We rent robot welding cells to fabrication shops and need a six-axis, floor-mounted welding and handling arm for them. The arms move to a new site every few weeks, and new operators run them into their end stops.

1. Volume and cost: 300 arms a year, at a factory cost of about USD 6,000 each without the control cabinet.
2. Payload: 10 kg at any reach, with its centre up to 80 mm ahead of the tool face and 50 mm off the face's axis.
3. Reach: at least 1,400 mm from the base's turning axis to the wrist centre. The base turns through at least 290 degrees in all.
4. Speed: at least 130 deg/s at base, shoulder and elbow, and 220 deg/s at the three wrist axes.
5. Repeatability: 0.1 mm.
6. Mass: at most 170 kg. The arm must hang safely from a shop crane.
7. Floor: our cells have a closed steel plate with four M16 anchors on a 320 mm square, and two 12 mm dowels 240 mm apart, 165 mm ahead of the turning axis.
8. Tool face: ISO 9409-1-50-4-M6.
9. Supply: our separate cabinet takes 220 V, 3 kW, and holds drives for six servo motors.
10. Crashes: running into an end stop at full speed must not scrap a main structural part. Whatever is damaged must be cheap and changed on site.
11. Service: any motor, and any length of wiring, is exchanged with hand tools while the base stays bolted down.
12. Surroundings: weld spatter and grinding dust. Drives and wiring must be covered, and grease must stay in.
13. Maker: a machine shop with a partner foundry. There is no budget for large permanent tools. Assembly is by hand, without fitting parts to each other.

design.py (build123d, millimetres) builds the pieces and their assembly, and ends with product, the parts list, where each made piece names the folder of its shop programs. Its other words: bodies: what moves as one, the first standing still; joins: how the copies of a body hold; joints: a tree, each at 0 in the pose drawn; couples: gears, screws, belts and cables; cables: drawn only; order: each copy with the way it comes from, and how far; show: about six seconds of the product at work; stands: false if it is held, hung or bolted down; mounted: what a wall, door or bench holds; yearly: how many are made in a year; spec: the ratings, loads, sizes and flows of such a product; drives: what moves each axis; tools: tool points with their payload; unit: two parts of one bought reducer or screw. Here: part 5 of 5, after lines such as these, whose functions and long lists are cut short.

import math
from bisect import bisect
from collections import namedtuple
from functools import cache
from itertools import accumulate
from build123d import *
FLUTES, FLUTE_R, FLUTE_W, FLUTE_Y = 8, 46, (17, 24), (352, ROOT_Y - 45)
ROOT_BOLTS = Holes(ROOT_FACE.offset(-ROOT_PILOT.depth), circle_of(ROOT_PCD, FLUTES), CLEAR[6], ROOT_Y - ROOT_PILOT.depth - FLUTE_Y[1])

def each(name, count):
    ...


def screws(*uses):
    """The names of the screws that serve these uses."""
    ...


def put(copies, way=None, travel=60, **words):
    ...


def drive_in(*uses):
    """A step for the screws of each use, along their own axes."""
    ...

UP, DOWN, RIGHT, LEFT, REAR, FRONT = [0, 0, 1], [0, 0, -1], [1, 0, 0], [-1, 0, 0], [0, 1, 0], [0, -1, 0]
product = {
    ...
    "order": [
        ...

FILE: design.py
        put("@J2 gearing", LEFT, 130), *drive_in("J2 case"), put("J2 seal-1", RIGHT, 170), put("O-ring 120x2-1", RIGHT, 170), put("@J2 drive", RIGHT, 220), *drive_in("J2 motor", "J2 draw"),
        put("@upper arm", LEFT, 60), put(each("J2 carrier washer", 8), LEFT, 110), *drive_in("J2 carrier"), *[put(copy, LEFT, 110) for copy in ("Earth lug-3", "Earth washer-2", "Toothed washer-4")], *drive_in("bond"),
        put("@elbow", RIGHT, 80), put(each("J3 carrier washer", 8), LEFT, 90), *drive_in("J3 carrier"), put(each("Centre plug ring", 2), LEFT, 110), put(each("Centre plug", 2), LEFT, 110),
        put(["Shoulder conduit holder-1", "Elbow conduit holder-1"], LEFT, 110), *drive_in("shoulder holder", "elbow holder"), put("@forearm", FRONT, 40),
        *[put(copy, path=[[0, -travel, 0], [u, 0, -v]]) for copies, travel in ((each("Forearm washer", FLUTES), 5), (screws("forearm"), 50))
          for copy, (u, v) in zip(copies, ROOT_BOLTS.spots)],  # laid in the flutes; a long straight key reaches them from the waist
        put("@sockets", REAR, 30), *drive_in("connector plate"), *[put([f"{loom} clip band-1", f"{loom} clip liner-1"], UP, 100) for loom in ("Power", "Encoder")],
        put(each("Clip washer", 2), UP, 100), *drive_in("clips"), put("@battery", UP, 30), *drive_in("battery lid"),
        put("Cover gasket-2", RIGHT, 30), put("Forearm cover-2", RIGHT, 30), *drive_in("near cover"),  # once the wrist's leads are plugged
    ],
    "show": [
        {"move": {"J1": -50, "J2": -30, "J3": 15, "J5": 45}, "seconds": 1.2},
        {"move": {"J1": -20, "J2": -42, "J3": 2, "J4": 25, "J5": 50, "J6": 60}, "seconds": 1},
        {"move": {"J1": 40, "J2": -42, "J3": 2, "J4": -25, "J5": 50, "J6": -120}, "seconds": 1.6, "steady": True},
        {"move": {"J1": 70, "J2": 15, "J3": -45, "J4": -110, "J5": 130, "J6": 240}, "seconds": 1.4},
        {"move": {"J1": 0, "J2": 0, "J3": 0, "J4": 0, "J5": 0, "J6": 0}, "seconds": 1.3},
    ],
    "stands": False,
    "mounted": ["Base-1"],
    "spec": {"grams": 150000, "volts": 220, "watts": 3000, "mates": [["Tool flange-1", "PCD 50"]]},
}
